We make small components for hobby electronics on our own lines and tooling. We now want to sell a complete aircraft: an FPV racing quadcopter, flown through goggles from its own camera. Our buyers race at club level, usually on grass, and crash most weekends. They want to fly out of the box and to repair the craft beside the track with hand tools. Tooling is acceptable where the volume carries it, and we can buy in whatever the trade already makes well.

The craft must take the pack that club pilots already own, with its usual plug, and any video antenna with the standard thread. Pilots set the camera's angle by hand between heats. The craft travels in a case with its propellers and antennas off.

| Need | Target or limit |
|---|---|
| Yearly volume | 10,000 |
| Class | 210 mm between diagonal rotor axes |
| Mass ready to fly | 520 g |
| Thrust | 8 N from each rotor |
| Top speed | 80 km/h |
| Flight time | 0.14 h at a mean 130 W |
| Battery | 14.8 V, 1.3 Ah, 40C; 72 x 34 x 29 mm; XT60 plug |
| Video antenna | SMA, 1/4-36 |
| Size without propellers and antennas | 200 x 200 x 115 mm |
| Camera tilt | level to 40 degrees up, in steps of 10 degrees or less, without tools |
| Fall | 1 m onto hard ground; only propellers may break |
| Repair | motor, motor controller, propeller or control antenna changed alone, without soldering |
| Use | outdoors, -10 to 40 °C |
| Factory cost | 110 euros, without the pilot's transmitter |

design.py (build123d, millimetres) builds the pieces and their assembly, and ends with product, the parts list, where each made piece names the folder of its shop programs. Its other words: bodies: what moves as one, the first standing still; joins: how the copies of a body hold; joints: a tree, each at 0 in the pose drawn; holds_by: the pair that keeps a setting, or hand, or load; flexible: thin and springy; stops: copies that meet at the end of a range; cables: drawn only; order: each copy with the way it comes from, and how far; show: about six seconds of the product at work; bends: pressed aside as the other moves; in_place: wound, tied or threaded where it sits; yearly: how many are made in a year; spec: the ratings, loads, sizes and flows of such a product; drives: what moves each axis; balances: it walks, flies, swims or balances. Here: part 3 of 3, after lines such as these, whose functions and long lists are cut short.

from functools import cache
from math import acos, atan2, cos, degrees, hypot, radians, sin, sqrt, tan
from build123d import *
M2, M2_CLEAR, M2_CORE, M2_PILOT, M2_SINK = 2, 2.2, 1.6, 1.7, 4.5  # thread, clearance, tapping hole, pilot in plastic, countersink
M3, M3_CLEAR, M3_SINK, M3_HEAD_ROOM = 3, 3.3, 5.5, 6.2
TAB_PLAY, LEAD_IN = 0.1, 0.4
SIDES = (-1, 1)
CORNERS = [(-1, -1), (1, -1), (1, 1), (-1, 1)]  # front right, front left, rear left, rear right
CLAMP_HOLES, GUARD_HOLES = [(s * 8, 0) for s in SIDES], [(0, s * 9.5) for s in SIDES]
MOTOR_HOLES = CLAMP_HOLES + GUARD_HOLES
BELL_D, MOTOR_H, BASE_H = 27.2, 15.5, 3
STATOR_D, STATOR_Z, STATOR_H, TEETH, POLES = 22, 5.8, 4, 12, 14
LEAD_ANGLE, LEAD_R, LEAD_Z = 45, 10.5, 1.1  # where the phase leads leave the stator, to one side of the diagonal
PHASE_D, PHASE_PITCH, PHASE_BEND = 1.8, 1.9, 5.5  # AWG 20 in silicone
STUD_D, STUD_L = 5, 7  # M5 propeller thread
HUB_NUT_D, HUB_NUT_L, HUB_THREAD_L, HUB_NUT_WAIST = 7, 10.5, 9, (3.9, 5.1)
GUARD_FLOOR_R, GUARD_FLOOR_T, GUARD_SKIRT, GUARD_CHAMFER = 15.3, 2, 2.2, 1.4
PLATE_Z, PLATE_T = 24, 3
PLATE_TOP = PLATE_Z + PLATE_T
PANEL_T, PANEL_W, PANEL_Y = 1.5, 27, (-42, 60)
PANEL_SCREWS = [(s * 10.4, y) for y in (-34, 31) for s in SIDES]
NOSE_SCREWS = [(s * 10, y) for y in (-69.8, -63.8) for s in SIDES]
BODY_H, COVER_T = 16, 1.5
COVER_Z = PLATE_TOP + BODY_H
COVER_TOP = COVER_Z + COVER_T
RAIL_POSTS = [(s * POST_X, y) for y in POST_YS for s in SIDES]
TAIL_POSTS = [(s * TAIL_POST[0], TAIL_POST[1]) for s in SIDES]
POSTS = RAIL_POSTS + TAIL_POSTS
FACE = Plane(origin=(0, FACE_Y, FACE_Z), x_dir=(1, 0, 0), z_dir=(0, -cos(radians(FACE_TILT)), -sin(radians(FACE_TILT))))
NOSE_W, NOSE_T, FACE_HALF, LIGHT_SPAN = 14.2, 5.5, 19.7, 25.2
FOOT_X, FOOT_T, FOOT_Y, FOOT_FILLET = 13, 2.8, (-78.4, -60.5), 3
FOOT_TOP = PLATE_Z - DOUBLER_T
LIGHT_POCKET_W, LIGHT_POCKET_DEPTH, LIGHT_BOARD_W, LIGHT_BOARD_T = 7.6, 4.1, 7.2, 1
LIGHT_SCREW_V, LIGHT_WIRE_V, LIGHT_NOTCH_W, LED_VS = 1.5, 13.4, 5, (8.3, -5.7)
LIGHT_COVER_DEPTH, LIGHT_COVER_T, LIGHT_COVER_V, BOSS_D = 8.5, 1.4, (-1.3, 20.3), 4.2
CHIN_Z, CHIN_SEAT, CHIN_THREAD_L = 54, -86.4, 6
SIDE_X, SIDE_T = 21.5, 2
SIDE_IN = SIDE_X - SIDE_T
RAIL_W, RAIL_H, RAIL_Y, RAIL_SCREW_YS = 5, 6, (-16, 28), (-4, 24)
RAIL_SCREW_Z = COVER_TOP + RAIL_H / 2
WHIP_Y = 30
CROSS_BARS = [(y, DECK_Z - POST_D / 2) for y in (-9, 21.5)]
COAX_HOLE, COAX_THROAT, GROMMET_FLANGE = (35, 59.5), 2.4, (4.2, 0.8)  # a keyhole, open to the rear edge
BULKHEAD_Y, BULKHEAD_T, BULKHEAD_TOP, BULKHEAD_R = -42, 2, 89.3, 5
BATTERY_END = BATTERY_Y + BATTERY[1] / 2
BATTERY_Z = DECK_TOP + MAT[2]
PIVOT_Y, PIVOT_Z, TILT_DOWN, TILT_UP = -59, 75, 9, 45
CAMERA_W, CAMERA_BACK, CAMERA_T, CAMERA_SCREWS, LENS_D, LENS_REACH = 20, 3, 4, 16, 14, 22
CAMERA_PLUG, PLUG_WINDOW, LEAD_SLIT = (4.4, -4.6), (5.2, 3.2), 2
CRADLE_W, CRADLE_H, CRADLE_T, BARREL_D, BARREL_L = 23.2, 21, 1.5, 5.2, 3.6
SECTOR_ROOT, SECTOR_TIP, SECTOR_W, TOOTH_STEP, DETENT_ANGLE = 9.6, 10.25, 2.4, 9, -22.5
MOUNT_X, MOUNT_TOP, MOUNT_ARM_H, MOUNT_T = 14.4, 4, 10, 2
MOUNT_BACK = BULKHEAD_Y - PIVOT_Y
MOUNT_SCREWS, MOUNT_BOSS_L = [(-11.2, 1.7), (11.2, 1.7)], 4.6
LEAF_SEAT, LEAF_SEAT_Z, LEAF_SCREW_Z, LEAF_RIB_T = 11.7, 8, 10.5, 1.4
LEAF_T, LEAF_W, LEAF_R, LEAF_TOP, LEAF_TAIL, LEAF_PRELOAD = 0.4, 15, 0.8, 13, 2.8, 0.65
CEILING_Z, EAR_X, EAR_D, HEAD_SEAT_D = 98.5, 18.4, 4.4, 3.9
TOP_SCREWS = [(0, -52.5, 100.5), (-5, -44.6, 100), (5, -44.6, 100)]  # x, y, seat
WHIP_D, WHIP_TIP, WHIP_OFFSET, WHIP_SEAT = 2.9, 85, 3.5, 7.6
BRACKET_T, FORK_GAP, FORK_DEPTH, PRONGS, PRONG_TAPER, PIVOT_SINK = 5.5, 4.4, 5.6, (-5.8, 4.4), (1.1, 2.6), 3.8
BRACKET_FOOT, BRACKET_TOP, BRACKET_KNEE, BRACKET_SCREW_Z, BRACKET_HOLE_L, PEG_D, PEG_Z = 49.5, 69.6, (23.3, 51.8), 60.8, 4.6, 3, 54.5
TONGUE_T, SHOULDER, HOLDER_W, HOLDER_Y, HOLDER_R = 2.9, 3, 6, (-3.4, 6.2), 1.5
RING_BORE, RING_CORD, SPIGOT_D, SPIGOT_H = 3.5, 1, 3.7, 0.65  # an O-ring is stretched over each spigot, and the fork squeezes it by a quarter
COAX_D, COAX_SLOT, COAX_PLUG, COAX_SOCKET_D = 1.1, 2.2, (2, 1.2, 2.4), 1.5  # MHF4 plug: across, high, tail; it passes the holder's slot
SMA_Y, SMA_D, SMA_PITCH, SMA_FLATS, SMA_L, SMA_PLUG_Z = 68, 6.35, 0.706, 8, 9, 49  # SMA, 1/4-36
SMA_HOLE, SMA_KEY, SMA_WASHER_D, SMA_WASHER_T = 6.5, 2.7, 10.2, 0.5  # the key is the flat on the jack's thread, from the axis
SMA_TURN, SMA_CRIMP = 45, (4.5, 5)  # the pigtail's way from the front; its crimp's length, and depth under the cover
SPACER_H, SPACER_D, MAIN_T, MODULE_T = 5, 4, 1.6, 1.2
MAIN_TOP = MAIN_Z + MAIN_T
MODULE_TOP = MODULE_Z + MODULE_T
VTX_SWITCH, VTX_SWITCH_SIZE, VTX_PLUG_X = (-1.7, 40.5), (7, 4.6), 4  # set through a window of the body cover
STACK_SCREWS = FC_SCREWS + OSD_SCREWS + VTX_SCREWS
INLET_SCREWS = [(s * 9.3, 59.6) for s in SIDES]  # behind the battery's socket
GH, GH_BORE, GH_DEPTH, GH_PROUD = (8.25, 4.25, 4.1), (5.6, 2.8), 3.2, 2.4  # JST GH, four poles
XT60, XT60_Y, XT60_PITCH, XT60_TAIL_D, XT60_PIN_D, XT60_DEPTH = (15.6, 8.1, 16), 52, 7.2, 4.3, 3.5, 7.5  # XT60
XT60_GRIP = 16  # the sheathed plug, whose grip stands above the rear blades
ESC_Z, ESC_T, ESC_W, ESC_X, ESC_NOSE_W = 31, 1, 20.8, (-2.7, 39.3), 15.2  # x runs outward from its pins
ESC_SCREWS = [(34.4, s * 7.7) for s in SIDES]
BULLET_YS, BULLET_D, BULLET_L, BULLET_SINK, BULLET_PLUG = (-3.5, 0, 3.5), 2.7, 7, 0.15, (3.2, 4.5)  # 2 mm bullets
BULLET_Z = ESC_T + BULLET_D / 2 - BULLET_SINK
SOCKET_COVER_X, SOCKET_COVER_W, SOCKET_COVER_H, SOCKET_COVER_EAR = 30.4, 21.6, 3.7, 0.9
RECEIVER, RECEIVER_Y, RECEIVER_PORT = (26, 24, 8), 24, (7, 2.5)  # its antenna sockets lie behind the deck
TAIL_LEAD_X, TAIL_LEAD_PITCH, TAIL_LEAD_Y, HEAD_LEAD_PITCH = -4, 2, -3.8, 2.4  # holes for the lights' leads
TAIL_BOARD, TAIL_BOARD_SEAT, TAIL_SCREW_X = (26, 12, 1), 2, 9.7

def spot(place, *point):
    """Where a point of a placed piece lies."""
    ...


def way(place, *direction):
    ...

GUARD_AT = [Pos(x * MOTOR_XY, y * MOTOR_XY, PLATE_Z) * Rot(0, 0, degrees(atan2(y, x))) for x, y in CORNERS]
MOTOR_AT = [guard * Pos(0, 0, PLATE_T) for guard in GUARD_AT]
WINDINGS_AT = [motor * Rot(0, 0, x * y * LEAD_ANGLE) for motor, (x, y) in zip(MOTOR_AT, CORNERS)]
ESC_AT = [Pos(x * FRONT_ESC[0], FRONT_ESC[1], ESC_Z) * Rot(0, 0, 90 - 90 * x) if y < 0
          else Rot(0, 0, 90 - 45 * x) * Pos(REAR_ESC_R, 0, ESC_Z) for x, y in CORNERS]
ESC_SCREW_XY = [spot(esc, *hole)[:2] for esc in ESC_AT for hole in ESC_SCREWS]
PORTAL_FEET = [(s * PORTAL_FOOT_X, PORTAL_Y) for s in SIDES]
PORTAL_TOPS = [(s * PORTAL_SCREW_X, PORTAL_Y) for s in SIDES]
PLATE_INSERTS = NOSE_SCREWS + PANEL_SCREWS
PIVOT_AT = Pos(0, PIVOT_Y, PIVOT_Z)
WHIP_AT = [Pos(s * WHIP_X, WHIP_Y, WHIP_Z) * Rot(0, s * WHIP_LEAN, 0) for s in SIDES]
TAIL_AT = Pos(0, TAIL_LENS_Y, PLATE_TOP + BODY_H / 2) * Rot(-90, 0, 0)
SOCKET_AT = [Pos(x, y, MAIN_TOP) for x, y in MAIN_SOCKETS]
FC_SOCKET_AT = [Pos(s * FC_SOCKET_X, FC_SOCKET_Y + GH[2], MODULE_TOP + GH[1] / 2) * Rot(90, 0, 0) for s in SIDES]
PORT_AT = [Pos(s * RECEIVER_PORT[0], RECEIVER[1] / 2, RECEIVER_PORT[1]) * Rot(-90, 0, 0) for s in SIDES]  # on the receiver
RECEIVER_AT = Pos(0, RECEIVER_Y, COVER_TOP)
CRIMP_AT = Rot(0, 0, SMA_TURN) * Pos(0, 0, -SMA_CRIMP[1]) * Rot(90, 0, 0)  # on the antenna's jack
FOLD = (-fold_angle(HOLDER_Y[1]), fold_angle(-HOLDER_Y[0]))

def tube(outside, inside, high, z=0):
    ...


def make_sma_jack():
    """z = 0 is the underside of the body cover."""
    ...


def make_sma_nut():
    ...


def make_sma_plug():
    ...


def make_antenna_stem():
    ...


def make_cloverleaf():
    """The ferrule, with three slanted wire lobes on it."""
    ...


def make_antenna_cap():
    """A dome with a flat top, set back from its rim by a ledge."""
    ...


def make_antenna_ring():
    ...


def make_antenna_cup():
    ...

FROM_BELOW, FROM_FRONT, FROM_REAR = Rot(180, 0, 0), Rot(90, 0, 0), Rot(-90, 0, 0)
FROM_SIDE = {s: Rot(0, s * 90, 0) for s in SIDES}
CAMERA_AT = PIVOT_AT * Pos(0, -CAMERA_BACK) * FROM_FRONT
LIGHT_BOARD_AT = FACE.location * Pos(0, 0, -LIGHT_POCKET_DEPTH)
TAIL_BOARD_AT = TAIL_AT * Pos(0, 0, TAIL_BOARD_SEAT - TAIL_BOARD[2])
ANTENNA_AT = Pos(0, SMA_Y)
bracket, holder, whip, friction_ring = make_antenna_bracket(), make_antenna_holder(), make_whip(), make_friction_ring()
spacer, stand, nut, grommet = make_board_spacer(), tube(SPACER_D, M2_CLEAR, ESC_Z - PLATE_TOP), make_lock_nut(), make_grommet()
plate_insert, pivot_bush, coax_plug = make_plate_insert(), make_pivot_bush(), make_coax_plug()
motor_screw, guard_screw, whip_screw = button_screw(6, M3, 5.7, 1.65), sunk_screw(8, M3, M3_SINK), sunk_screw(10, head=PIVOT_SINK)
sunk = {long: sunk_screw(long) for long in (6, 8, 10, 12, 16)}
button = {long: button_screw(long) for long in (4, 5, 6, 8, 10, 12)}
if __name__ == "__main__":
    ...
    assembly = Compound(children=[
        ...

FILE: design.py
        *[at * Pos(s * (TONGUE_T + FORK_GAP) / 4, 0) * FROM_SIDE[1] * friction_ring for at in WHIP_AT for s in SIDES],  # Friction ring
        *[Pos(s * SIDE_IN, *COAX_HOLE) * FROM_SIDE[s] * grommet for s in SIDES],  # Grommet
        Pos(0, SMA_Y, COVER_Z) * make_sma_jack(),  # Antenna jack-1
        Pos(0, SMA_Y, COVER_TOP) * tube(SMA_WASHER_D, SMA_HOLE, SMA_WASHER_T),  # Antenna jack washer-1
        Pos(0, SMA_Y, COVER_TOP + SMA_WASHER_T) * make_sma_nut(),  # Antenna jack nut-1
        ANTENNA_AT * make_sma_plug(),  # Video antenna plug-1
        ANTENNA_AT * make_antenna_stem(),  # Video antenna stem-1
        ANTENNA_AT * make_cloverleaf(),  # Video antenna cloverleaf-1
        ANTENNA_AT * make_antenna_cup(),  # Video antenna cup-1
        ANTENNA_AT * make_antenna_ring(),  # Video antenna ring-1
        ANTENNA_AT * make_antenna_cap(),  # Video antenna cap-1
        *[Pos(x, y, MAIN_TOP) * spacer for x, y in STACK_SCREWS],  # Board spacer
        *[Pos(x, y, PLATE_TOP) * stand for x, y in ESC_SCREW_XY],  # Controller spacer
        *[Pos(x, y, PLATE_Z) * FROM_BELOW * sunk[16] for x, y in STACK_SCREWS],  # Stack screw
        *[Pos(x, y, MODULE_TOP) * nut for x, y in STACK_SCREWS],  # Stack nut
        *[Pos(x, y, PLATE_Z) * FROM_BELOW * sunk[10] for x, y in INLET_SCREWS],  # Inlet screw
        *[Pos(x, y, MAIN_TOP) * nut for x, y in INLET_SCREWS],  # Inlet nut
        *[Pos(x, y, PLATE_Z) * FROM_BELOW * sunk[12] for x, y in ESC_SCREW_XY],  # Controller screw
        *[at * Pos(x, y, ESC_T + SOCKET_COVER_EAR) * nut for at in ESC_AT for x, y in ESC_SCREWS],  # Controller nut
        *[at * Pos(x, y) * FROM_BELOW * motor_screw for at in GUARD_AT for x, y in CLAMP_HOLES],  # Motor screw
        *[at * Pos(x, y, -GUARD_FLOOR_T) * FROM_BELOW * guard_screw for at in GUARD_AT for x, y in GUARD_HOLES],  # Guard screw
        *[Pos(x, y, PLATE_TOP) * plate_insert for x, y in PLATE_INSERTS],  # Plate insert
        *[PIVOT_AT * Pos(s * (MOUNT_X + TAB_PLAY), 0) * FROM_SIDE[s] * pivot_bush for s in SIDES],  # Pivot bush
        *[Pos(x, y, FOOT_TOP - FOOT_T) * FROM_BELOW * sunk[8] for x, y in NOSE_SCREWS],  # Nose screw
        *[Pos(x, y, PLATE_Z) * FROM_BELOW * sunk[8] for x, y in POSTS],  # Standoff screw
        *[Pos(x, y, PLATE_Z) * FROM_BELOW * sunk[6] for x, y in PORTAL_FEET],  # Portal screw
        *[Pos(x, y, PLATE_Z - PANEL_T) * FROM_BELOW * button[4] for x, y in PANEL_SCREWS],  # Panel screw
        *[Pos(x, y, COVER_TOP) * button[4] for x, y in PORTAL_TOPS],  # Front cover screw
        *[Pos(x, y, COVER_TOP) * button[6] for x, y in TAIL_POSTS],  # Cover screw
        *[Pos(x, y, COVER_TOP + RAIL_H) * button[12] for x, y in RAIL_POSTS],  # Rail screw
        *[Pos(s * SIDE_X, y, RAIL_SCREW_Z) * FROM_SIDE[s] * sunk[6] for s in SIDES for y in RAIL_SCREW_YS],  # Side plate screw
        *[Pos(s * SIDE_X, y, z) * FROM_SIDE[s] * button[6] for s in SIDES for y, z in CROSS_BARS],  # Cross bar screw
        *[Pos(s * SIDE_IN, WHIP_Y, BRACKET_SCREW_Z) * FROM_SIDE[-s] * button[6] for s in SIDES],  # Bracket screw
        *[PIVOT_AT * Pos(x, MOUNT_BACK + BULKHEAD_T, z) * FROM_REAR * sunk[6] for x, z in MOUNT_SCREWS],  # Mount screw
        PIVOT_AT * Pos(0, LEAF_SEAT - LEAF_T, LEAF_SCREW_Z) * FROM_FRONT * button[5],  # Leaf screw-1
        Pos(0, CHIN_SEAT, CHIN_Z) * FROM_FRONT * button[10],  # Chin screw-1
        *[Pos(*at) * button[6] for at in TOP_SCREWS],  # Helmet screw
        *[PIVOT_AT * Pos(s * EAR_X, 0) * FROM_SIDE[s] * button[8] for s in SIDES],  # Tilt pivot screw
        *[CAMERA_AT * Pos(x * CAMERA_SCREWS / 2, y * CAMERA_SCREWS / 2, CAMERA_T) * button[8] for x, y in CORNERS],  # Camera screw
        LIGHT_BOARD_AT * Pos(0, LIGHT_SCREW_V, LIGHT_BOARD_T) * button[8],  # Headlight screw-1
        *[TAIL_BOARD_AT * Pos(s * TAIL_SCREW_X, 0) * FROM_BELOW * button[5] for s in SIDES],  # Tail light screw
        *[at * Pos(s * PRONGS[1], 0) * FROM_SIDE[s] * whip_screw for at, s in zip(WHIP_AT, SIDES)],  # Whip pivot screw
    ])


# ================================================================ the product
def copies(name, count, first=1):
    return [f"{name}-{k}" for k in range(first, first + count)]


def made(folder, material, finish):
    return {"folder": folder, "material": material, "finish": finish}


def bought(name, material, finish, grams, *threads):
    return {"bought": name, "material": material, "finish": finish, "grams": grams} | ({"threads": list(threads)} if threads else {})


def thread(male, d, pitch, start, end, at=(0, 0), hand="right"):
    return {"male": male, "d": d, "pitch": pitch, "from": [*at, start], "to": [*at, end]} | ({"left": True} if hand == "left" else {})


def standard(name):
    return {"bought": name, "finish": "blackened steel"}


def button_head(long):
    return bought(f"button head socket screw M2x{long}, nylon patch", "steel", "blackened steel", round(0.07 + 0.02 * long, 2), thread(True, M2, 0.4, 0, -long))


def thread_forming(long):
    return bought(f"thread-forming button head screw for plastics 2x{long}", "steel", "blackened steel", round(0.07 + 0.02 * long, 2), thread(True, M2, -0.7, 0, -long))


def put(names, source, travel):
    return {"put": [names] if isinstance(names, str) else names, "from": list(source), "travel": travel}


def steer(names, *moves):
    """moves: from its place outward."""
    return {"put": [names] if isinstance(names, str) else names, "path": [list(move) for move in moves]}


def lead(d, colour, *points):
    """Each point is (place, direction), or (body, place, direction) where it is not on the frame."""
    return {"d": d, "finish": f"{colour} rubber", "through": [[*(p[:-2] or ["frame"]), list(p[-2]), list(p[-1])] for p in points]}


CARBON, BLACK, ORANGE = "#202226 plastic", "#26282d plastic", "#f29a2e anodised"
HANDS = {"right": "anticlockwise", "left": "clockwise"}  # each stud's thread is handed against its rotor's spin, so that the propeller tightens itself
CAMERA = "FPV camera 700 TVL, 120 degrees, 12 V 1 W"
PACK = "lithium polymer battery 4S 14.8 V 1.3 Ah 40C, with XT60 and balance leads"
MUSHROOM = "5.8 GHz cloverleaf antenna in a cap, SMA plug"
ROTORS = ["front right rotor", "front left rotor", "rear left rotor", "rear right rotor"]
PROPELLERS = [f"{hand} propeller-{k}" for k in (1, 2) for hand in ("Anticlockwise", "Clockwise")]
MOTORS = [(hand, k) for k in (1, 2) for hand in HANDS]
HUB_NUTS = [f"Hub nut {hand}-hand-{k}" for hand, k in MOTORS]
BELLS = [[f"Motor {part} {hand}-hand-{k}" for part in ("magnets", "bell", "rotor ring", "shaft", "shaft clip")]
         + copies(f"Motor bearing inner ring {hand}-hand", 2, 2 * k - 1) for hand, k in MOTORS]
STATORS = [[f"Motor {part} {hand}-hand-{k}" for part in ("stator", "base", "windings")]
           + copies(f"Motor bearing outer ring {hand}-hand", 2, 2 * k - 1) for hand, k in MOTORS]
CAMERA_UNIT = ["Camera-1", "Camera lens barrel-1", "Camera lens glass-1"]
VIDEO_ANTENNA = [f"Video antenna {part}-1" for part in ("plug", "stem", "cloverleaf", "cup", "ring", "cap")]
WHIPS = ["right whip", "left whip"]
ABOVE, BELOW, FRONT, REAR, LEFT, RIGHT = (0, 0, 1), (0, 0, -1), (0, -1, 0), (0, 1, 0), (1, 0, 0), (-1, 0, 0)
OUT_OF_FACE, INTO_FACE = tuple(FACE.z_dir), tuple(-FACE.z_dir)
PLUG_TOP = GH[2] + GH_PROUD


def motor_pieces(hand):
    motor = f"brushless outrunner motor 2204, 2500 KV, 14.8 V, 20 A, sensorless, {HANDS[hand]}, shaft M5 {hand}-hand"
    parts = {"base": ("aluminium 7075", "black anodised", 2.9, *[thread(False, M3, 0.5, 0, BASE_H, at) for at in MOTOR_HOLES]),
             "stator": ("electrical steel", "steel", 5.1),
             "windings": ("copper", "copper", 5.2),
             "magnets": ("neodymium N52", "nickel", 3.7),
             "rotor ring": ("steel", "#3a3d44 paint", 3.3),
             "bell": ("aluminium 7075", "black anodised", 2.2, thread(True, STUD_D, 0.8, MOTOR_H, MOTOR_H + STUD_L, hand=hand)),
             "shaft": ("stainless steel", "steel", 0.9),
             "shaft clip": ("spring steel", "blackened steel", 0.1),
             "bearing outer ring": ("bearing steel", "steel", 0.35),
             "bearing inner ring": ("bearing steel", "steel", 0.15)}
    return {f"Motor {part} {hand}-hand": bought(motor, *words) for part, words in parts.items()}


def phase_lead(esc, windings, side, k, colour):
    """It swings aside in an S and turns in under the bell: a loop that lets the motor be lifted while it is plugged in."""
    across, along = (k - 1) * PHASE_PITCH, Vector(way(esc, 1, 0, 0))
    start = Vector(spot(esc, ESC_X[1] + BULLET_PLUG[1], BULLET_YS[k], BULLET_Z))
    centre = Vector(spot(windings, -LEAD_R, side * (PHASE_BEND + PHASE_PITCH), LEAD_Z + 0.4))
    crest = centre + way(esc, 0, across - side * (PHASE_BEND + PHASE_PITCH), 0)
    chord = (crest - start).normalized()
    return lead(PHASE_D, colour, (start, along), (start + (crest - start) * (0.5 + 0.02 * side * across), chord * 2 * chord.dot(along) - along), (crest, along),
                (spot(windings, -LEAD_R, across, LEAD_Z), way(windings, 1, 0, 0)))


def whip_lead(body, at, port, s):
    """It slides in its grommet; the loop behind the deck gives the 6 mm that a folded whip takes up."""
    down, inward, lip = way(at, 0, 0, -1), (-s, 0, 0), GROMMET_FLANGE[1]
    return lead(COAX_D, "black", (body, spot(at, 0, WHIP_OFFSET, WHIP_SEAT), down),
                (spot(at, 0, WHIP_OFFSET + 1.3, -FORK_DEPTH), down), ((s * (SIDE_X + lip), *COAX_HOLE), (-s, 0, -0.3)), ((s * (SIDE_IN - lip), *COAX_HOLE), inward),
                ((s * 10.5, 42, 57.5), (-s * 0.6, 0, -0.8)), (spot(RECEIVER_AT * port, 0, -COAX_PLUG[2], COAX_PLUG[1] / 2), BELOW))


def controller_steps(k):
    outward = way(ESC_AT[k], 1, 0, 0)
    return [{"group": f"controller {k + 1}", "steps": [
                {"put": [f"Speed controller-{k + 1}"]}, put(f"Controller sleeve-{k + 1}", outward, 45),
                put(copies("Slotted pin", 3, 3 * k + 1), ABOVE, 10), put(copies("Bullet socket", 3, 3 * k + 1), ABOVE, 10),
                put(copies("Controller spacer", 2, 2 * k + 1), BELOW, 10), put(f"Socket cover-{k + 1}", ABOVE, 10), put(copies("Controller nut", 2, 2 * k + 1), ABOVE, 10)]},
            put(f"@controller {k + 1}", ABOVE, 40)]


def whip_steps(k, s):
    up, across = way(WHIP_AT[k], 0, 0, 1), way(WHIP_AT[k], s, 0, 0)
    return [{"group": f"holder {k + 1}", "steps": [
                {"put": [f"Antenna holder-{k + 1}"]}, put(f"Whip antenna-{k + 1}", up, 15),
                put(f"Friction ring-{2 * k + 1}", way(WHIP_AT[k], -1, 0, 0), 8), put(f"Friction ring-{2 * k + 2}", way(WHIP_AT[k], 1, 0, 0), 8)]},
            {"group": WHIPS[k], "steps": [{"put": [f"Antenna bracket-{k + 1}"]}, put(f"@holder {k + 1}", up, 15), put(f"Whip pivot screw-{k + 1}", across, 15)]},
            {"group": f"side {k + 1}", "steps": [
                {"put": [f"{WHIPS[k].split()[0].capitalize()} side plate-1"]}, put(f"Grommet-{k + 1}", (s, 0, 0), 8),
                put(f"@{WHIPS[k]}", (s, 0, 0), 20), put(f"Bracket screw-{k + 1}", (-s, 0, 0), 15)]}]


product = {
    "name": "FPV racing quadcopter",
    "yearly": 10000,
    "balances": True,
    "pieces": {
        "Bottom plate": made("bottom_plate", "carbon fibre laminate", CARBON),
        "Nose doubler": made("nose_doubler", "phenolic laminate", CARBON),
        "Access panel": made("access_panel", "phenolic laminate", CARBON),
        "Body cover": made("body_cover", "phenolic laminate", CARBON),
        "Left side plate": made("left_side_plate", "phenolic laminate", CARBON),
        "Right side plate": made("right_side_plate", "phenolic laminate", CARBON),
        "Battery deck": made("battery_deck", "phenolic laminate", CARBON),
        "Bulkhead": made("bulkhead", "phenolic laminate", CARBON),
        "Battery mat": made("battery_mat", "rubber EPDM", "black rubber"),
        "Nose bracket": made("nose_bracket", "aluminium 6061-T6", ORANGE),
        "Portal": made("portal", "aluminium 6061-T6", ORANGE),
        "Cross bar": made("cross_bar", "aluminium 6061-T6", ORANGE),
        "Standoff": made("standoff", "aluminium 6061-T6", "black anodised"),
        "Cage rail": made("cage_rail", "aluminium 6061-T6", "black anodised"),
        "Left body wall": made("left_body_wall", "PA6", BLACK),
        "Right body wall": made("right_body_wall", "PA6", BLACK),
        "Board tray": made("board_tray", "PBT-GF30 V0", BLACK),
        "Motor guard": made("motor_guard", "PA6", BLACK),
        "Anticlockwise propeller": made("anticlockwise_propeller", "PA6-GF30", "#34373e plastic"),
        "Clockwise propeller": made("clockwise_propeller", "PA6-GF30", "#34373e plastic"),
        "Socket cover": made("socket_cover", "PA6", BLACK),
        "Headlight rim": made("headlight_rim", "PC", "white plastic"),
        "Headlight lens": made("headlight_lens", "PC", "#4a5263 clear"),
        "Light cover": made("light_cover", "PC", BLACK),
        "Tail lens": made("tail_lens", "PC", "#b01818 clear"),
        "Helmet": made("helmet", "PC", "#30333a plastic"),
        "Camera mount": made("camera_mount", "PA6-GF30", BLACK),
        "Tilt cradle": made("tilt_cradle", "PA6-GF30", BLACK),
        "Pivot bush": made("pivot_bush", "brass C360", "brass"),
        "Detent leaf": made("detent_leaf", "phosphor bronze", "#232120 blackened") | {"flexible": True},
        "Antenna bracket": made("antenna_bracket", "PA6-GF30", BLACK),
        "Antenna holder": made("antenna_holder", "PA6-GF30", BLACK),
        "Main board": made("main_board", "FR4", "black plastic"),
        "Flight controller": made("flight_controller", "FR4", "black plastic"),
        "Overlay board": made("overlay_board", "FR4", "black plastic"),
        "Speed controller": made("speed_controller", "FR4", "black plastic"),
        "Headlight board": made("headlight_board", "FR4", "black plastic"),
        "Tail light board": made("tail_light_board", "FR4", "black plastic"),
        **motor_pieces("right"),
        **motor_pieces("left"),
        "Hub nut right-hand": bought("blind knurled insert M5 x 10.5", "brass", "brass", 1.7, thread(False, STUD_D, 0.8, 0, HUB_THREAD_L)),
        "Hub nut left-hand": bought("blind knurled insert M5 x 10.5, left-hand thread", "brass", "brass", 1.7, thread(False, STUD_D, 0.8, 0, HUB_THREAD_L, hand="left")),
        "Camera": bought(CAMERA, "ABS", "#141416 plastic", 4),
        "Camera lens barrel": bought(CAMERA, "aluminium", "black anodised", 3.5),
        "Camera lens glass": bought(CAMERA, "glass", "#14122a clear", 0.5),
        "Video transmitter": bought("5.8 GHz video transmitter module 200 mW, 12 V 2 W", "FR4", "#1f3d2c plastic", 7),
        "Receiver": bought("2.4 GHz receiver with two MHF4 antenna sockets, 5 V 0.3 W", "ABS", "black plastic", 7),
        "Whip antenna": bought("2.4 GHz sleeved whip antenna with coaxial lead", "PA6", BLACK, 1.2),
        "Whip plug": bought("MHF4 coaxial plug, crimped on the whip's lead", "brass", "gold", 0.03),
        "Antenna jack": bought("SMA bulkhead jack with a flat, and pigtail", "brass", "gold", 3.5, thread(True, SMA_D, SMA_PITCH, 0, COVER_T + SMA_L)),
        "Antenna jack washer": bought("SMA toothed lock washer 1/4", "phosphor bronze", "gold", 0.2),
        "Grommet": bought("slit rubber grommet for a 3.2 mm hole, 1.5 bore, 2 mm panel", "rubber", "black rubber", 0.04),
        "Antenna jack nut": bought("SMA nut 1/4-36", "brass", "gold", 0.4, thread(False, SMA_D, SMA_PITCH, 0, 1.8)),

        "Video antenna plug": bought(MUSHROOM, "brass", "gold", 3, thread(False, SMA_D, SMA_PITCH, SMA_PLUG_Z, COVER_TOP + SMA_L)),
        "Video antenna stem": bought(MUSHROOM, "copper", "black rubber", 2.5),
        "Video antenna cloverleaf": bought(MUSHROOM, "brass", "#d9cfa8 paint", 1.8),
        "Video antenna cup": bought(MUSHROOM, "ABS", "#30333a plastic", 1.4),
        "Video antenna ring": bought(MUSHROOM, "ABS", "#f58a12 plastic", 0.4),
        "Video antenna cap": bought(MUSHROOM, "ABS", "#30333a plastic", 1.3),
        "Battery": bought(PACK, "lithium polymer", "#2b2b30 plastic", 145),
        "Battery plug": bought("XT60H plug with sheath, female, 60 A", "PA6", "yellow plastic", 4.5),
        "Balance plug": bought(PACK, "PA6", "white plastic", 1),
        "Battery strap": bought("hook-and-loop strap 16 x 180", "fabric", "black fabric", 3) | {"flexible": True},
        "Power socket": bought("XT60 board connector, male, 60 A", "PA6", "yellow plastic", 3.5),
        "Inlet fuse": bought("surface-mount fuse 100 A, 32 V DC", "FR4", "white plastic", 1),
        "Module socket": bought("board-to-board connector, socket, 16 poles, 1.27 mm pitch", "PA6", "black plastic", 0.3),
        "Module header": bought("board-to-board connector, plug, 16 poles, 1.27 mm pitch", "PA6", "black plastic", 0.2),
        "Upright socket": bought("JST GH socket, 4 poles, top entry", "PA6", "white plastic", 0.2),
        "Side socket": bought("JST GH socket, 4 poles, side entry", "PA6", "white plastic", 0.2),
        "Signal plug": bought("JST GH plug, 4 poles", "PA6", "white plastic", 0.15),
        "Slotted pin": bought("slotted plug pin 2 mm, 25 A", "brass", "nickel", 0.12),
        "Pin socket": bought("board socket for a 2 mm pin, 25 A", "brass", "gold", 0.07),
        "Bullet socket": bought("bullet socket 2 mm, 25 A", "brass", "gold", 0.17),
        "Bullet plug": bought("bullet plug 2 mm with sleeve, 25 A", "brass", "black rubber", 0.25),
        "Controller sleeve": bought("adhesive-lined heat-shrink tube, 27 flat", "polyolefin", "#2c2e34 plastic", 0.6) | {"flexible": True},
        "Friction ring": {"bought": f"ORING {RING_BORE}x{RING_CORD}"},
        "Board spacer": bought("nylon hexagon standoff M2 x 5, tapped through, 4 across flats", "PA6", "black plastic", 0.06, thread(False, M2, 0.4, 0, SPACER_H)),
        "Controller spacer": bought("solder-on spacer for M2, 4 long, outside 4, black nickel", "brass", "blackened steel", 0.3),
        "Plate insert": bought("flanged knurled press-in insert M2 x 3", "stainless steel", "steel", 0.13, thread(False, M2, 0.4, 0, -PLATE_T)),
        # Countersunk and motor screws go into metal with medium thread lock; stack, inlet and controller screws end in lock nuts.
        "Stack screw": standard("ISO10642 M2x16"),
        "Inlet screw": standard("ISO10642 M2x10"),
        "Controller screw": standard("ISO10642 M2x12"),
        "Nose screw": standard("ISO10642 M2x8"),
        "Standoff screw": standard("ISO10642 M2x8"),
        "Portal screw": standard("ISO10642 M2x6"),
        "Side plate screw": standard("ISO10642 M2x6"),
        "Mount screw": bought("thread-forming countersunk screw for plastics 2x6", "steel", "blackened steel", 0.18, thread(True, M2, -0.7, -1.3, -6)),
        "Motor screw": standard("ISO7380 M3x6"),
        "Guard screw": bought("countersunk socket screw ISO 14581 M3x8, thread lock", "steel", "blackened steel", 0.45, thread(True, M3, 0.5, -1.3, -8)),
        "Stack nut": standard("ISO10511 M2"),
        "Inlet nut": standard("ISO10511 M2"),
        "Controller nut": standard("ISO10511 M2"),
        "Panel screw": button_head(4),
        "Front cover screw": button_head(4),
        "Cover screw": button_head(6),
        "Cross bar screw": button_head(6),
        "Rail screw": button_head(12),
        "Chin screw": button_head(10),
        "Tilt pivot screw": button_head(8),
        "Leaf screw": thread_forming(5),
        "Tail light screw": thread_forming(5),
        "Helmet screw": thread_forming(6),
        "Bracket screw": thread_forming(6),
        "Camera screw": thread_forming(8),
        "Headlight screw": thread_forming(8),
        "Whip pivot screw": bought("thread-forming countersunk screw for plastics 2x10, head 3.8", "steel", "blackened steel", 0.24, thread(True, M2, -0.7, -1, -10)),
    },
    "bodies": {
        "frame": ["Bottom plate-1"],
        **{rotor: [*BELLS[k], PROPELLERS[k], HUB_NUTS[k]] for k, rotor in enumerate(ROTORS)},
        "camera": ["Tilt cradle-1", *CAMERA_UNIT, *copies("Camera screw", 4)],
        **{body: [f"Antenna holder-{k}", f"Whip antenna-{k}"] for k, body in enumerate(WHIPS, 1)},
    },
    "joins": [
        *[[prop, nut, "overmould"] for prop, nut in zip(PROPELLERS, HUB_NUTS)],
        *[[f"{part}-{k + 1}", f"Speed controller-{k // 3 + 1}", "solder"] for part in ("Slotted pin", "Bullet socket") for k in range(12)],
        *[[f"Controller spacer-{k + 1}", f"Speed controller-{k // 2 + 1}", "solder"] for k in range(8)],
        *[[f"Controller sleeve-{k}", f"Speed controller-{k}", "glue"] for k in range(1, 5)],
        *[[part, "Main board-1", "solder"] for part in ["Power socket-1", "Inlet fuse-1", *copies("Pin socket", 12), *copies("Module socket", 3), *copies("Upright socket", 3)]],
        *[[part, "Flight controller-1", "solder"] for part in ["Module header-1", *copies("Side socket", 2)]],
        ["Module header-2", "Overlay board-1", "solder"], ["Module header-3", "Video transmitter-1", "solder"],
        *[[f"Bullet plug-{k}", f"Bullet socket-{k}", "press"] for k in range(1, 13)],
        *[[f"Signal plug-{k}", socket, "press"] for k, socket in enumerate([*copies("Upright socket", 3), "Side socket-2"], 1)],
        *[[f"Module header-{k}", f"Module socket-{k}", "press"] for k in range(1, 4)],
        ["Battery plug-1", "Power socket-1", "press"], *[[plug, "Receiver-1", "press"] for plug in copies("Whip plug", 2)],
        *[[insert, "Bottom plate-1", "press"] for insert in copies("Plate insert", len(PLATE_INSERTS))],
        *[[bush, "Camera mount-1", "press"] for bush in copies("Pivot bush", 2)],
        # Elastic adhesive tape holds the rim, the receiver and the mats.
        ["Headlight rim-1", "Nose bracket-1", "glue"], ["Headlight lens-1", "Headlight rim-1", "glue"], ["Receiver-1", "Body cover-1", "glue"],
        *[[f"Battery mat-{k}", plate, "glue"] for k, plate in enumerate(["Battery deck-1", "Battery deck-1", "Bulkhead-1"], 1)],
        ["Battery strap-1", "Battery-1", "tie"], ["Battery strap-1", "Battery deck-1", "tie"],  # drawn tight and closed by its hooks
        *[[f"Whip antenna-{k}", f"Antenna holder-{k}", "glue"] for k in (1, 2)],
    ],
    "joints": [
        *[{"name": rotor, "type": "hinge", "on": "frame", "moves": rotor, "at": list(spot(at, 0, 0, STATOR_Z)), "axis": [0, 0, x * y]}
          for rotor, at, (x, y) in zip(ROTORS, MOTOR_AT, CORNERS)],
        {"name": "camera tilt", "type": "hinge", "on": "frame", "moves": "camera", "at": [0, PIVOT_Y, PIVOT_Z], "axis": [-1, 0, 0],
         "range": [-TILT_DOWN, TILT_UP], "holds_by": ["Detent leaf-1", "Tilt cradle-1"]},
        *[{"name": body, "type": "hinge", "on": "frame", "moves": body, "at": list(at.position), "axis": list(way(at, 1, 0, 0)),
           "range": [round(a, 1) for a in FOLD], "holds_by": [f"Friction ring-{2 * k}", f"Antenna holder-{k}"]}
          for k, (body, at) in enumerate(zip(WHIPS, WHIP_AT), 1)],
    ],
    "stops": [
        *[{"joint": "camera tilt", "at": a, "between": ["Tilt cradle-1", "Camera mount-1"]} for a in (-TILT_DOWN, TILT_UP)],
        *[{"joint": body, "at": round(a, 1), "between": [f"Antenna holder-{k}", f"Antenna bracket-{k}"]} for k, body in enumerate(WHIPS, 1) for a in FOLD],
    ],
    "bends": [["Detent leaf-1", "Tilt cradle-1"]],
    # 3.8 mN m/A: 13 A rated, 20 A at the peak; 37,000 rpm unloaded, 26,000 with the propeller. Each controller is set to its rotor's direction.
    "drives": [{"joint": rotor, "by": [STATORS[k][0], BELLS[k][0]], "rated": 0.05, "peak": 0.076, "speed": 222000, "brake": False}
               for k, rotor in enumerate(ROTORS)],
    # Rails: battery 14.8 V, 52 A and 80 A for seconds, by the XT60 and a 100 A fuse to the main board's planes; 12 V, 0.5 A and 5 V, 1 A from its two converters,
    #   each behind a 2 A fuse; 8 V, 0.1 A for the gate drivers, made on each speed controller; 3.3 V, 0.15 A made on these and on the flight controller.
    # The 100 A fuse is for a short alone, as a trip drops the craft: the flight controller reads the voltage and sounds the buzzer,
    #   and reads the current and takes all four throttles back together, down to 52 A.
    # Motors: each has its own speed controller (13 A, 20 A peak), fed by two slotted pins and told by a third; three AWG 20 phase leads on bullets, plugged in the order of their colours.
    #   The leads' joints with the windings are sleeved, as the carbon plate lies just below them.
    # Camera and headlight (12 V), tail light (5 V): plugs on the main board. Overlay (5 V) and video transmitter (12 V): headers.
    # Gyro and accelerometer: on the flight controller. Receiver (5 V): plug on the flight controller, and an MHF4 socket for each whip's coaxial lead.
    # No brakes, encoders or fans: the propellers' wash cools motors and controllers. The radio disarms the motors, and so does a second without its signal; pulling the battery plug cuts everything.
    "cables": [
        *[phase_lead(esc, windings, x * y, k, colour) for esc, windings, (x, y) in zip(ESC_AT, WINDINGS_AT, CORNERS)
          for k, colour in enumerate(("black", "red", "blue"))],
        *[lead(3.2, colour, ((x, BATTERY_END, 80), REAR), ((x, XT60_Y, MAIN_TOP + XT60[2] + XT60_GRIP), BELOW))
          for x, colour in ((-XT60_PITCH / 2, "red"), (XT60_PITCH / 2, "black"))],
        lead(1.2, "white", ((0, BATTERY_END, 86), REAR), ((0, BATTERY_END + 7, 79.5), BELOW), ((0, BATTERY_END + 2, BATTERY_Z + 10.5), (0, -0.2, -1))),
        *[lead(1, colour, ("camera", spot(PIVOT_AT, CAMERA_PLUG[0] + dx, -0.3, CAMERA_PLUG[1]), REAR),
               ("camera", spot(PIVOT_AT, CAMERA_PLUG[0] + dx, CRADLE_T, CAMERA_PLUG[1]), REAR), ((3 + dx, -52, 62), BELOW),
               (spot(SOCKET_AT[1], 1.2 * dx, 0, PLUG_TOP), BELOW)) for dx, colour in ((-1.05, "red"), (0, "yellow"), (1.05, "black"))],
        *[lead(1, colour, (spot(FACE.location, x, LIGHT_WIRE_V, -LIGHT_POCKET_DEPTH), INTO_FACE),
               (spot(FACE.location, x, LIGHT_WIRE_V, -NOSE_T - LIGHT_COVER_DEPTH), INTO_FACE), (spot(SOCKET_AT[0], x, 0, PLUG_TOP), BELOW))
          for x, colour in ((-HEAD_LEAD_PITCH / 2, "red"), (HEAD_LEAD_PITCH / 2, "black"))],
        *[lead(0.9, colour, (spot(SOCKET_AT[2], dx, 0, PLUG_TOP), ABOVE), ((-3.3 + dx, 63, 39.8), (-0.5, 1, 0)), ((-4.6 + 1.1 * dx, SMA_Y, 39.6), REAR),
               (spot(TAIL_AT, TAIL_LEAD_X + dx * TAIL_LEAD_PITCH, TAIL_LEAD_Y, TAIL_BOARD_SEAT - TAIL_BOARD[2]), REAR))
          for dx, colour in ((-1, "red"), (0, "white"), (1, "white"))],
        *[lead(1, colour, (spot(FC_SOCKET_AT[1], dx, 0, PLUG_TOP), FRONT), ((7.4 + dx, -57.6, 42.6), (-0.5, 0, 1)), ((5.6 + dx, -52, 47.5), REAR),
               ((5.6 + dx, RECEIVER_Y - RECEIVER[1] / 2, 47.5), REAR)) for dx, colour in ((-1.1, "red"), (0, "white"), (1.1, "black"))],
        *[whip_lead(*whip) for whip in zip(WHIPS, WHIP_AT, PORT_AT, SIDES)],
        lead(COAX_D, "black", ((VTX_PLUG_X + 1.3, VTX_SWITCH[1], MODULE_TOP + 1.4), (0.2, 1, 0)), ((9.8, XT60_Y, 38), REAR),
             (spot(Pos(0, SMA_Y, COVER_Z) * CRIMP_AT, 0, 0, SMA_CRIMP[0]), way(CRIMP_AT, 0, 0, -1))),
    ],
    "order": [
        {"put": ["Bottom plate-1"]},
        put(copies("Plate insert", len(PLATE_INSERTS)), ABOVE, 10), put("Board tray-1", ABOVE, 10),
        {"group": "main board", "steps": [
            {"put": ["Main board-1"]}, put(copies("Module socket", 3) + copies("Upright socket", 3) + ["Inlet fuse-1"], ABOVE, 15),
            put(["Power socket-1", *copies("Pin socket", 12)], ABOVE, 20)]},
        put("@main board", ABOVE, 20), put(copies("Stack screw", 8) + copies("Inlet screw", 2), BELOW, 20),
        put(copies("Board spacer", 8) + copies("Inlet nut", 2), ABOVE, 15),
        {"group": "flight controller", "steps": [
            {"put": ["Flight controller-1"]}, put(copies("Side socket", 2), ABOVE, 10), put("Module header-1", BELOW, 10)]},
        {"group": "overlay", "steps": [{"put": ["Overlay board-1"]}, put("Module header-2", BELOW, 10)]},
        {"group": "video transmitter", "steps": [{"put": ["Video transmitter-1"]}, put("Module header-3", BELOW, 10)]},
        *[step for k in range(4) for step in controller_steps(k)],
        put(copies("Controller screw", 8), BELOW, 20),
        put("@flight controller", ABOVE, 30), put("@overlay", ABOVE, 20), put("@video transmitter", ABOVE, 20), put(copies("Stack nut", 8), ABOVE, 12),
        put(["Portal-1", *copies("Standoff", 6)], ABOVE, 25), put(copies("Portal screw", 2) + copies("Standoff screw", 6), BELOW, 15),
        # Each motor is plugged in while it is still in the hand, and then set down
        *[steer(copies("Bullet plug", 3, 3 * k + 1), way(esc, 6, 0, 0), (0, 0, 25)) for k, esc in enumerate(ESC_AT)],
        *[put(STATORS[k] + BELLS[k], ABOVE, 25) for k in range(4)],
        put(copies("Motor screw", 8), BELOW, 15), put(copies("Motor guard", 4), BELOW, 25), put(copies("Guard screw", 8), BELOW, 35),
        {"group": "nose", "steps": [
            {"put": ["Nose bracket-1"]}, put("Headlight board-1", OUT_OF_FACE, 15), put("Light cover-1", REAR, 30),
            put("Headlight screw-1", OUT_OF_FACE, 15), put("Headlight lens-1", OUT_OF_FACE, 10), put("Headlight rim-1", OUT_OF_FACE, 10)]},
        put("Nose doubler-1", BELOW, 10), put("@nose", FRONT, 35), put(copies("Nose screw", 4), BELOW, 25), steer("Signal plug-1", (0, 0, 9), (30, 0, 0)),
        put(["Left body wall-1", "Right body wall-1"], ABOVE, 25),
        {"group": "tail light", "steps": [{"put": ["Tail lens-1"]}, put("Tail light board-1", FRONT, 10), put(copies("Tail light screw", 2), FRONT, 10)]},
        put("@tail light", ABOVE, 25), put("Signal plug-3", ABOVE, 20),
        {"group": "cover", "steps": [{"put": ["Body cover-1"]}, put("Antenna jack-1", BELOW, 15), put("Antenna jack washer-1", ABOVE, 15),
                                     put("Antenna jack nut-1", ABOVE, 15), put("Receiver-1", ABOVE, 10)]},
        put("@cover", ABOVE, 25), put(copies("Front cover screw", 2) + copies("Cover screw", 2), ABOVE, 15), steer("Signal plug-4", (0, -4, 0), (30, 0, 0)),
        put(copies("Cage rail", 2), ABOVE, 15), put(copies("Rail screw", 4), ABOVE, 20),
        {"group": "camera", "steps": [{"put": ["Tilt cradle-1"]}, put(CAMERA_UNIT, FRONT, 15), put(copies("Camera screw", 4), FRONT, 25)]},
        {"group": "camera mount", "steps": [
            {"put": ["Camera mount-1"]}, put("Bulkhead-1", REAR, 15), put(copies("Mount screw", 2), REAR, 15), put("Battery mat-3", REAR, 10),
            put("Detent leaf-1", FRONT, 25), put("Leaf screw-1", FRONT, 25),
            put("@camera", FRONT, 35), put("Pivot bush-1", RIGHT, 10), put("Pivot bush-2", LEFT, 10)]},
        {"group": "deck", "steps": [{"put": ["Battery deck-1"]}, put(copies("Battery mat", 2), ABOVE, 10), put("@camera mount", ABOVE, 15)]},
        *[step for k, s in enumerate(SIDES) for step in whip_steps(k, s)],
        put("@side 1", RIGHT, 15), put(copies("Side plate screw", 2), RIGHT, 15),
        put(copies("Cross bar", 2), LEFT, 50), put(copies("Cross bar screw", 2), RIGHT, 15), put("@deck", LEFT, 50),
        put("@side 2", LEFT, 15), put(copies("Side plate screw", 2, 3) + copies("Cross bar screw", 2, 3), LEFT, 15),
        steer(copies("Whip plug", 2), (0, 3, 0), (0, 0, 20)), steer("Signal plug-2", (0, 0, 11), (-30, 0, 0)), put("Helmet-1", FRONT, 65),
        put("Tilt pivot screw-1", RIGHT, 15), put("Tilt pivot screw-2", LEFT, 15), put("Chin screw-1", FRONT, 20), put(copies("Helmet screw", 3), ABOVE, 12),
        put("Access panel-1", BELOW, 10), put(copies("Panel screw", 4), BELOW, 10),
        put(VIDEO_ANTENNA, ABOVE, 15),
        *[{"group": prop, "steps": [{"put": [nut]}, put(prop, ABOVE, 15)]} for prop, nut in zip(PROPELLERS, HUB_NUTS)],
        *[put(f"@{prop}", ABOVE, 15) for prop in PROPELLERS],
        steer(["Battery-1", "Balance plug-1"], (0, 10, 0), (0, 0, 75)), {"put": ["Battery strap-1"], "in_place": "threaded"}, put("Battery plug-1", ABOVE, 20),
    ],
    "show": [
        {"move": {"camera tilt": TILT_UP}, "seconds": 0.8},
        {"move": {"camera tilt": 3 * TOOTH_STEP, **{body: -70 for body in WHIPS}}, "seconds": 0.8},
        {"move": {body: 0 for body in WHIPS}, "seconds": 0.6},
        {"light": True, "seconds": 0.4},
        {"move": {rotor: 2880 for rotor in ROTORS}, "seconds": 3.5, "steady": True},
    ],
    "spec": {"grams": 520, "volts": 14.8, "watts": 130, "run_hours": 0.14, "use": "outdoor", "celsius": [-10, 40],
             "loads": [{"on": nut, "newtons": 8, "way": [0, 0, 1]} for nut in HUB_NUTS],  # each rotor's full thrust
             "mates": [["Antenna jack-1", "1/4-36"]]},
}
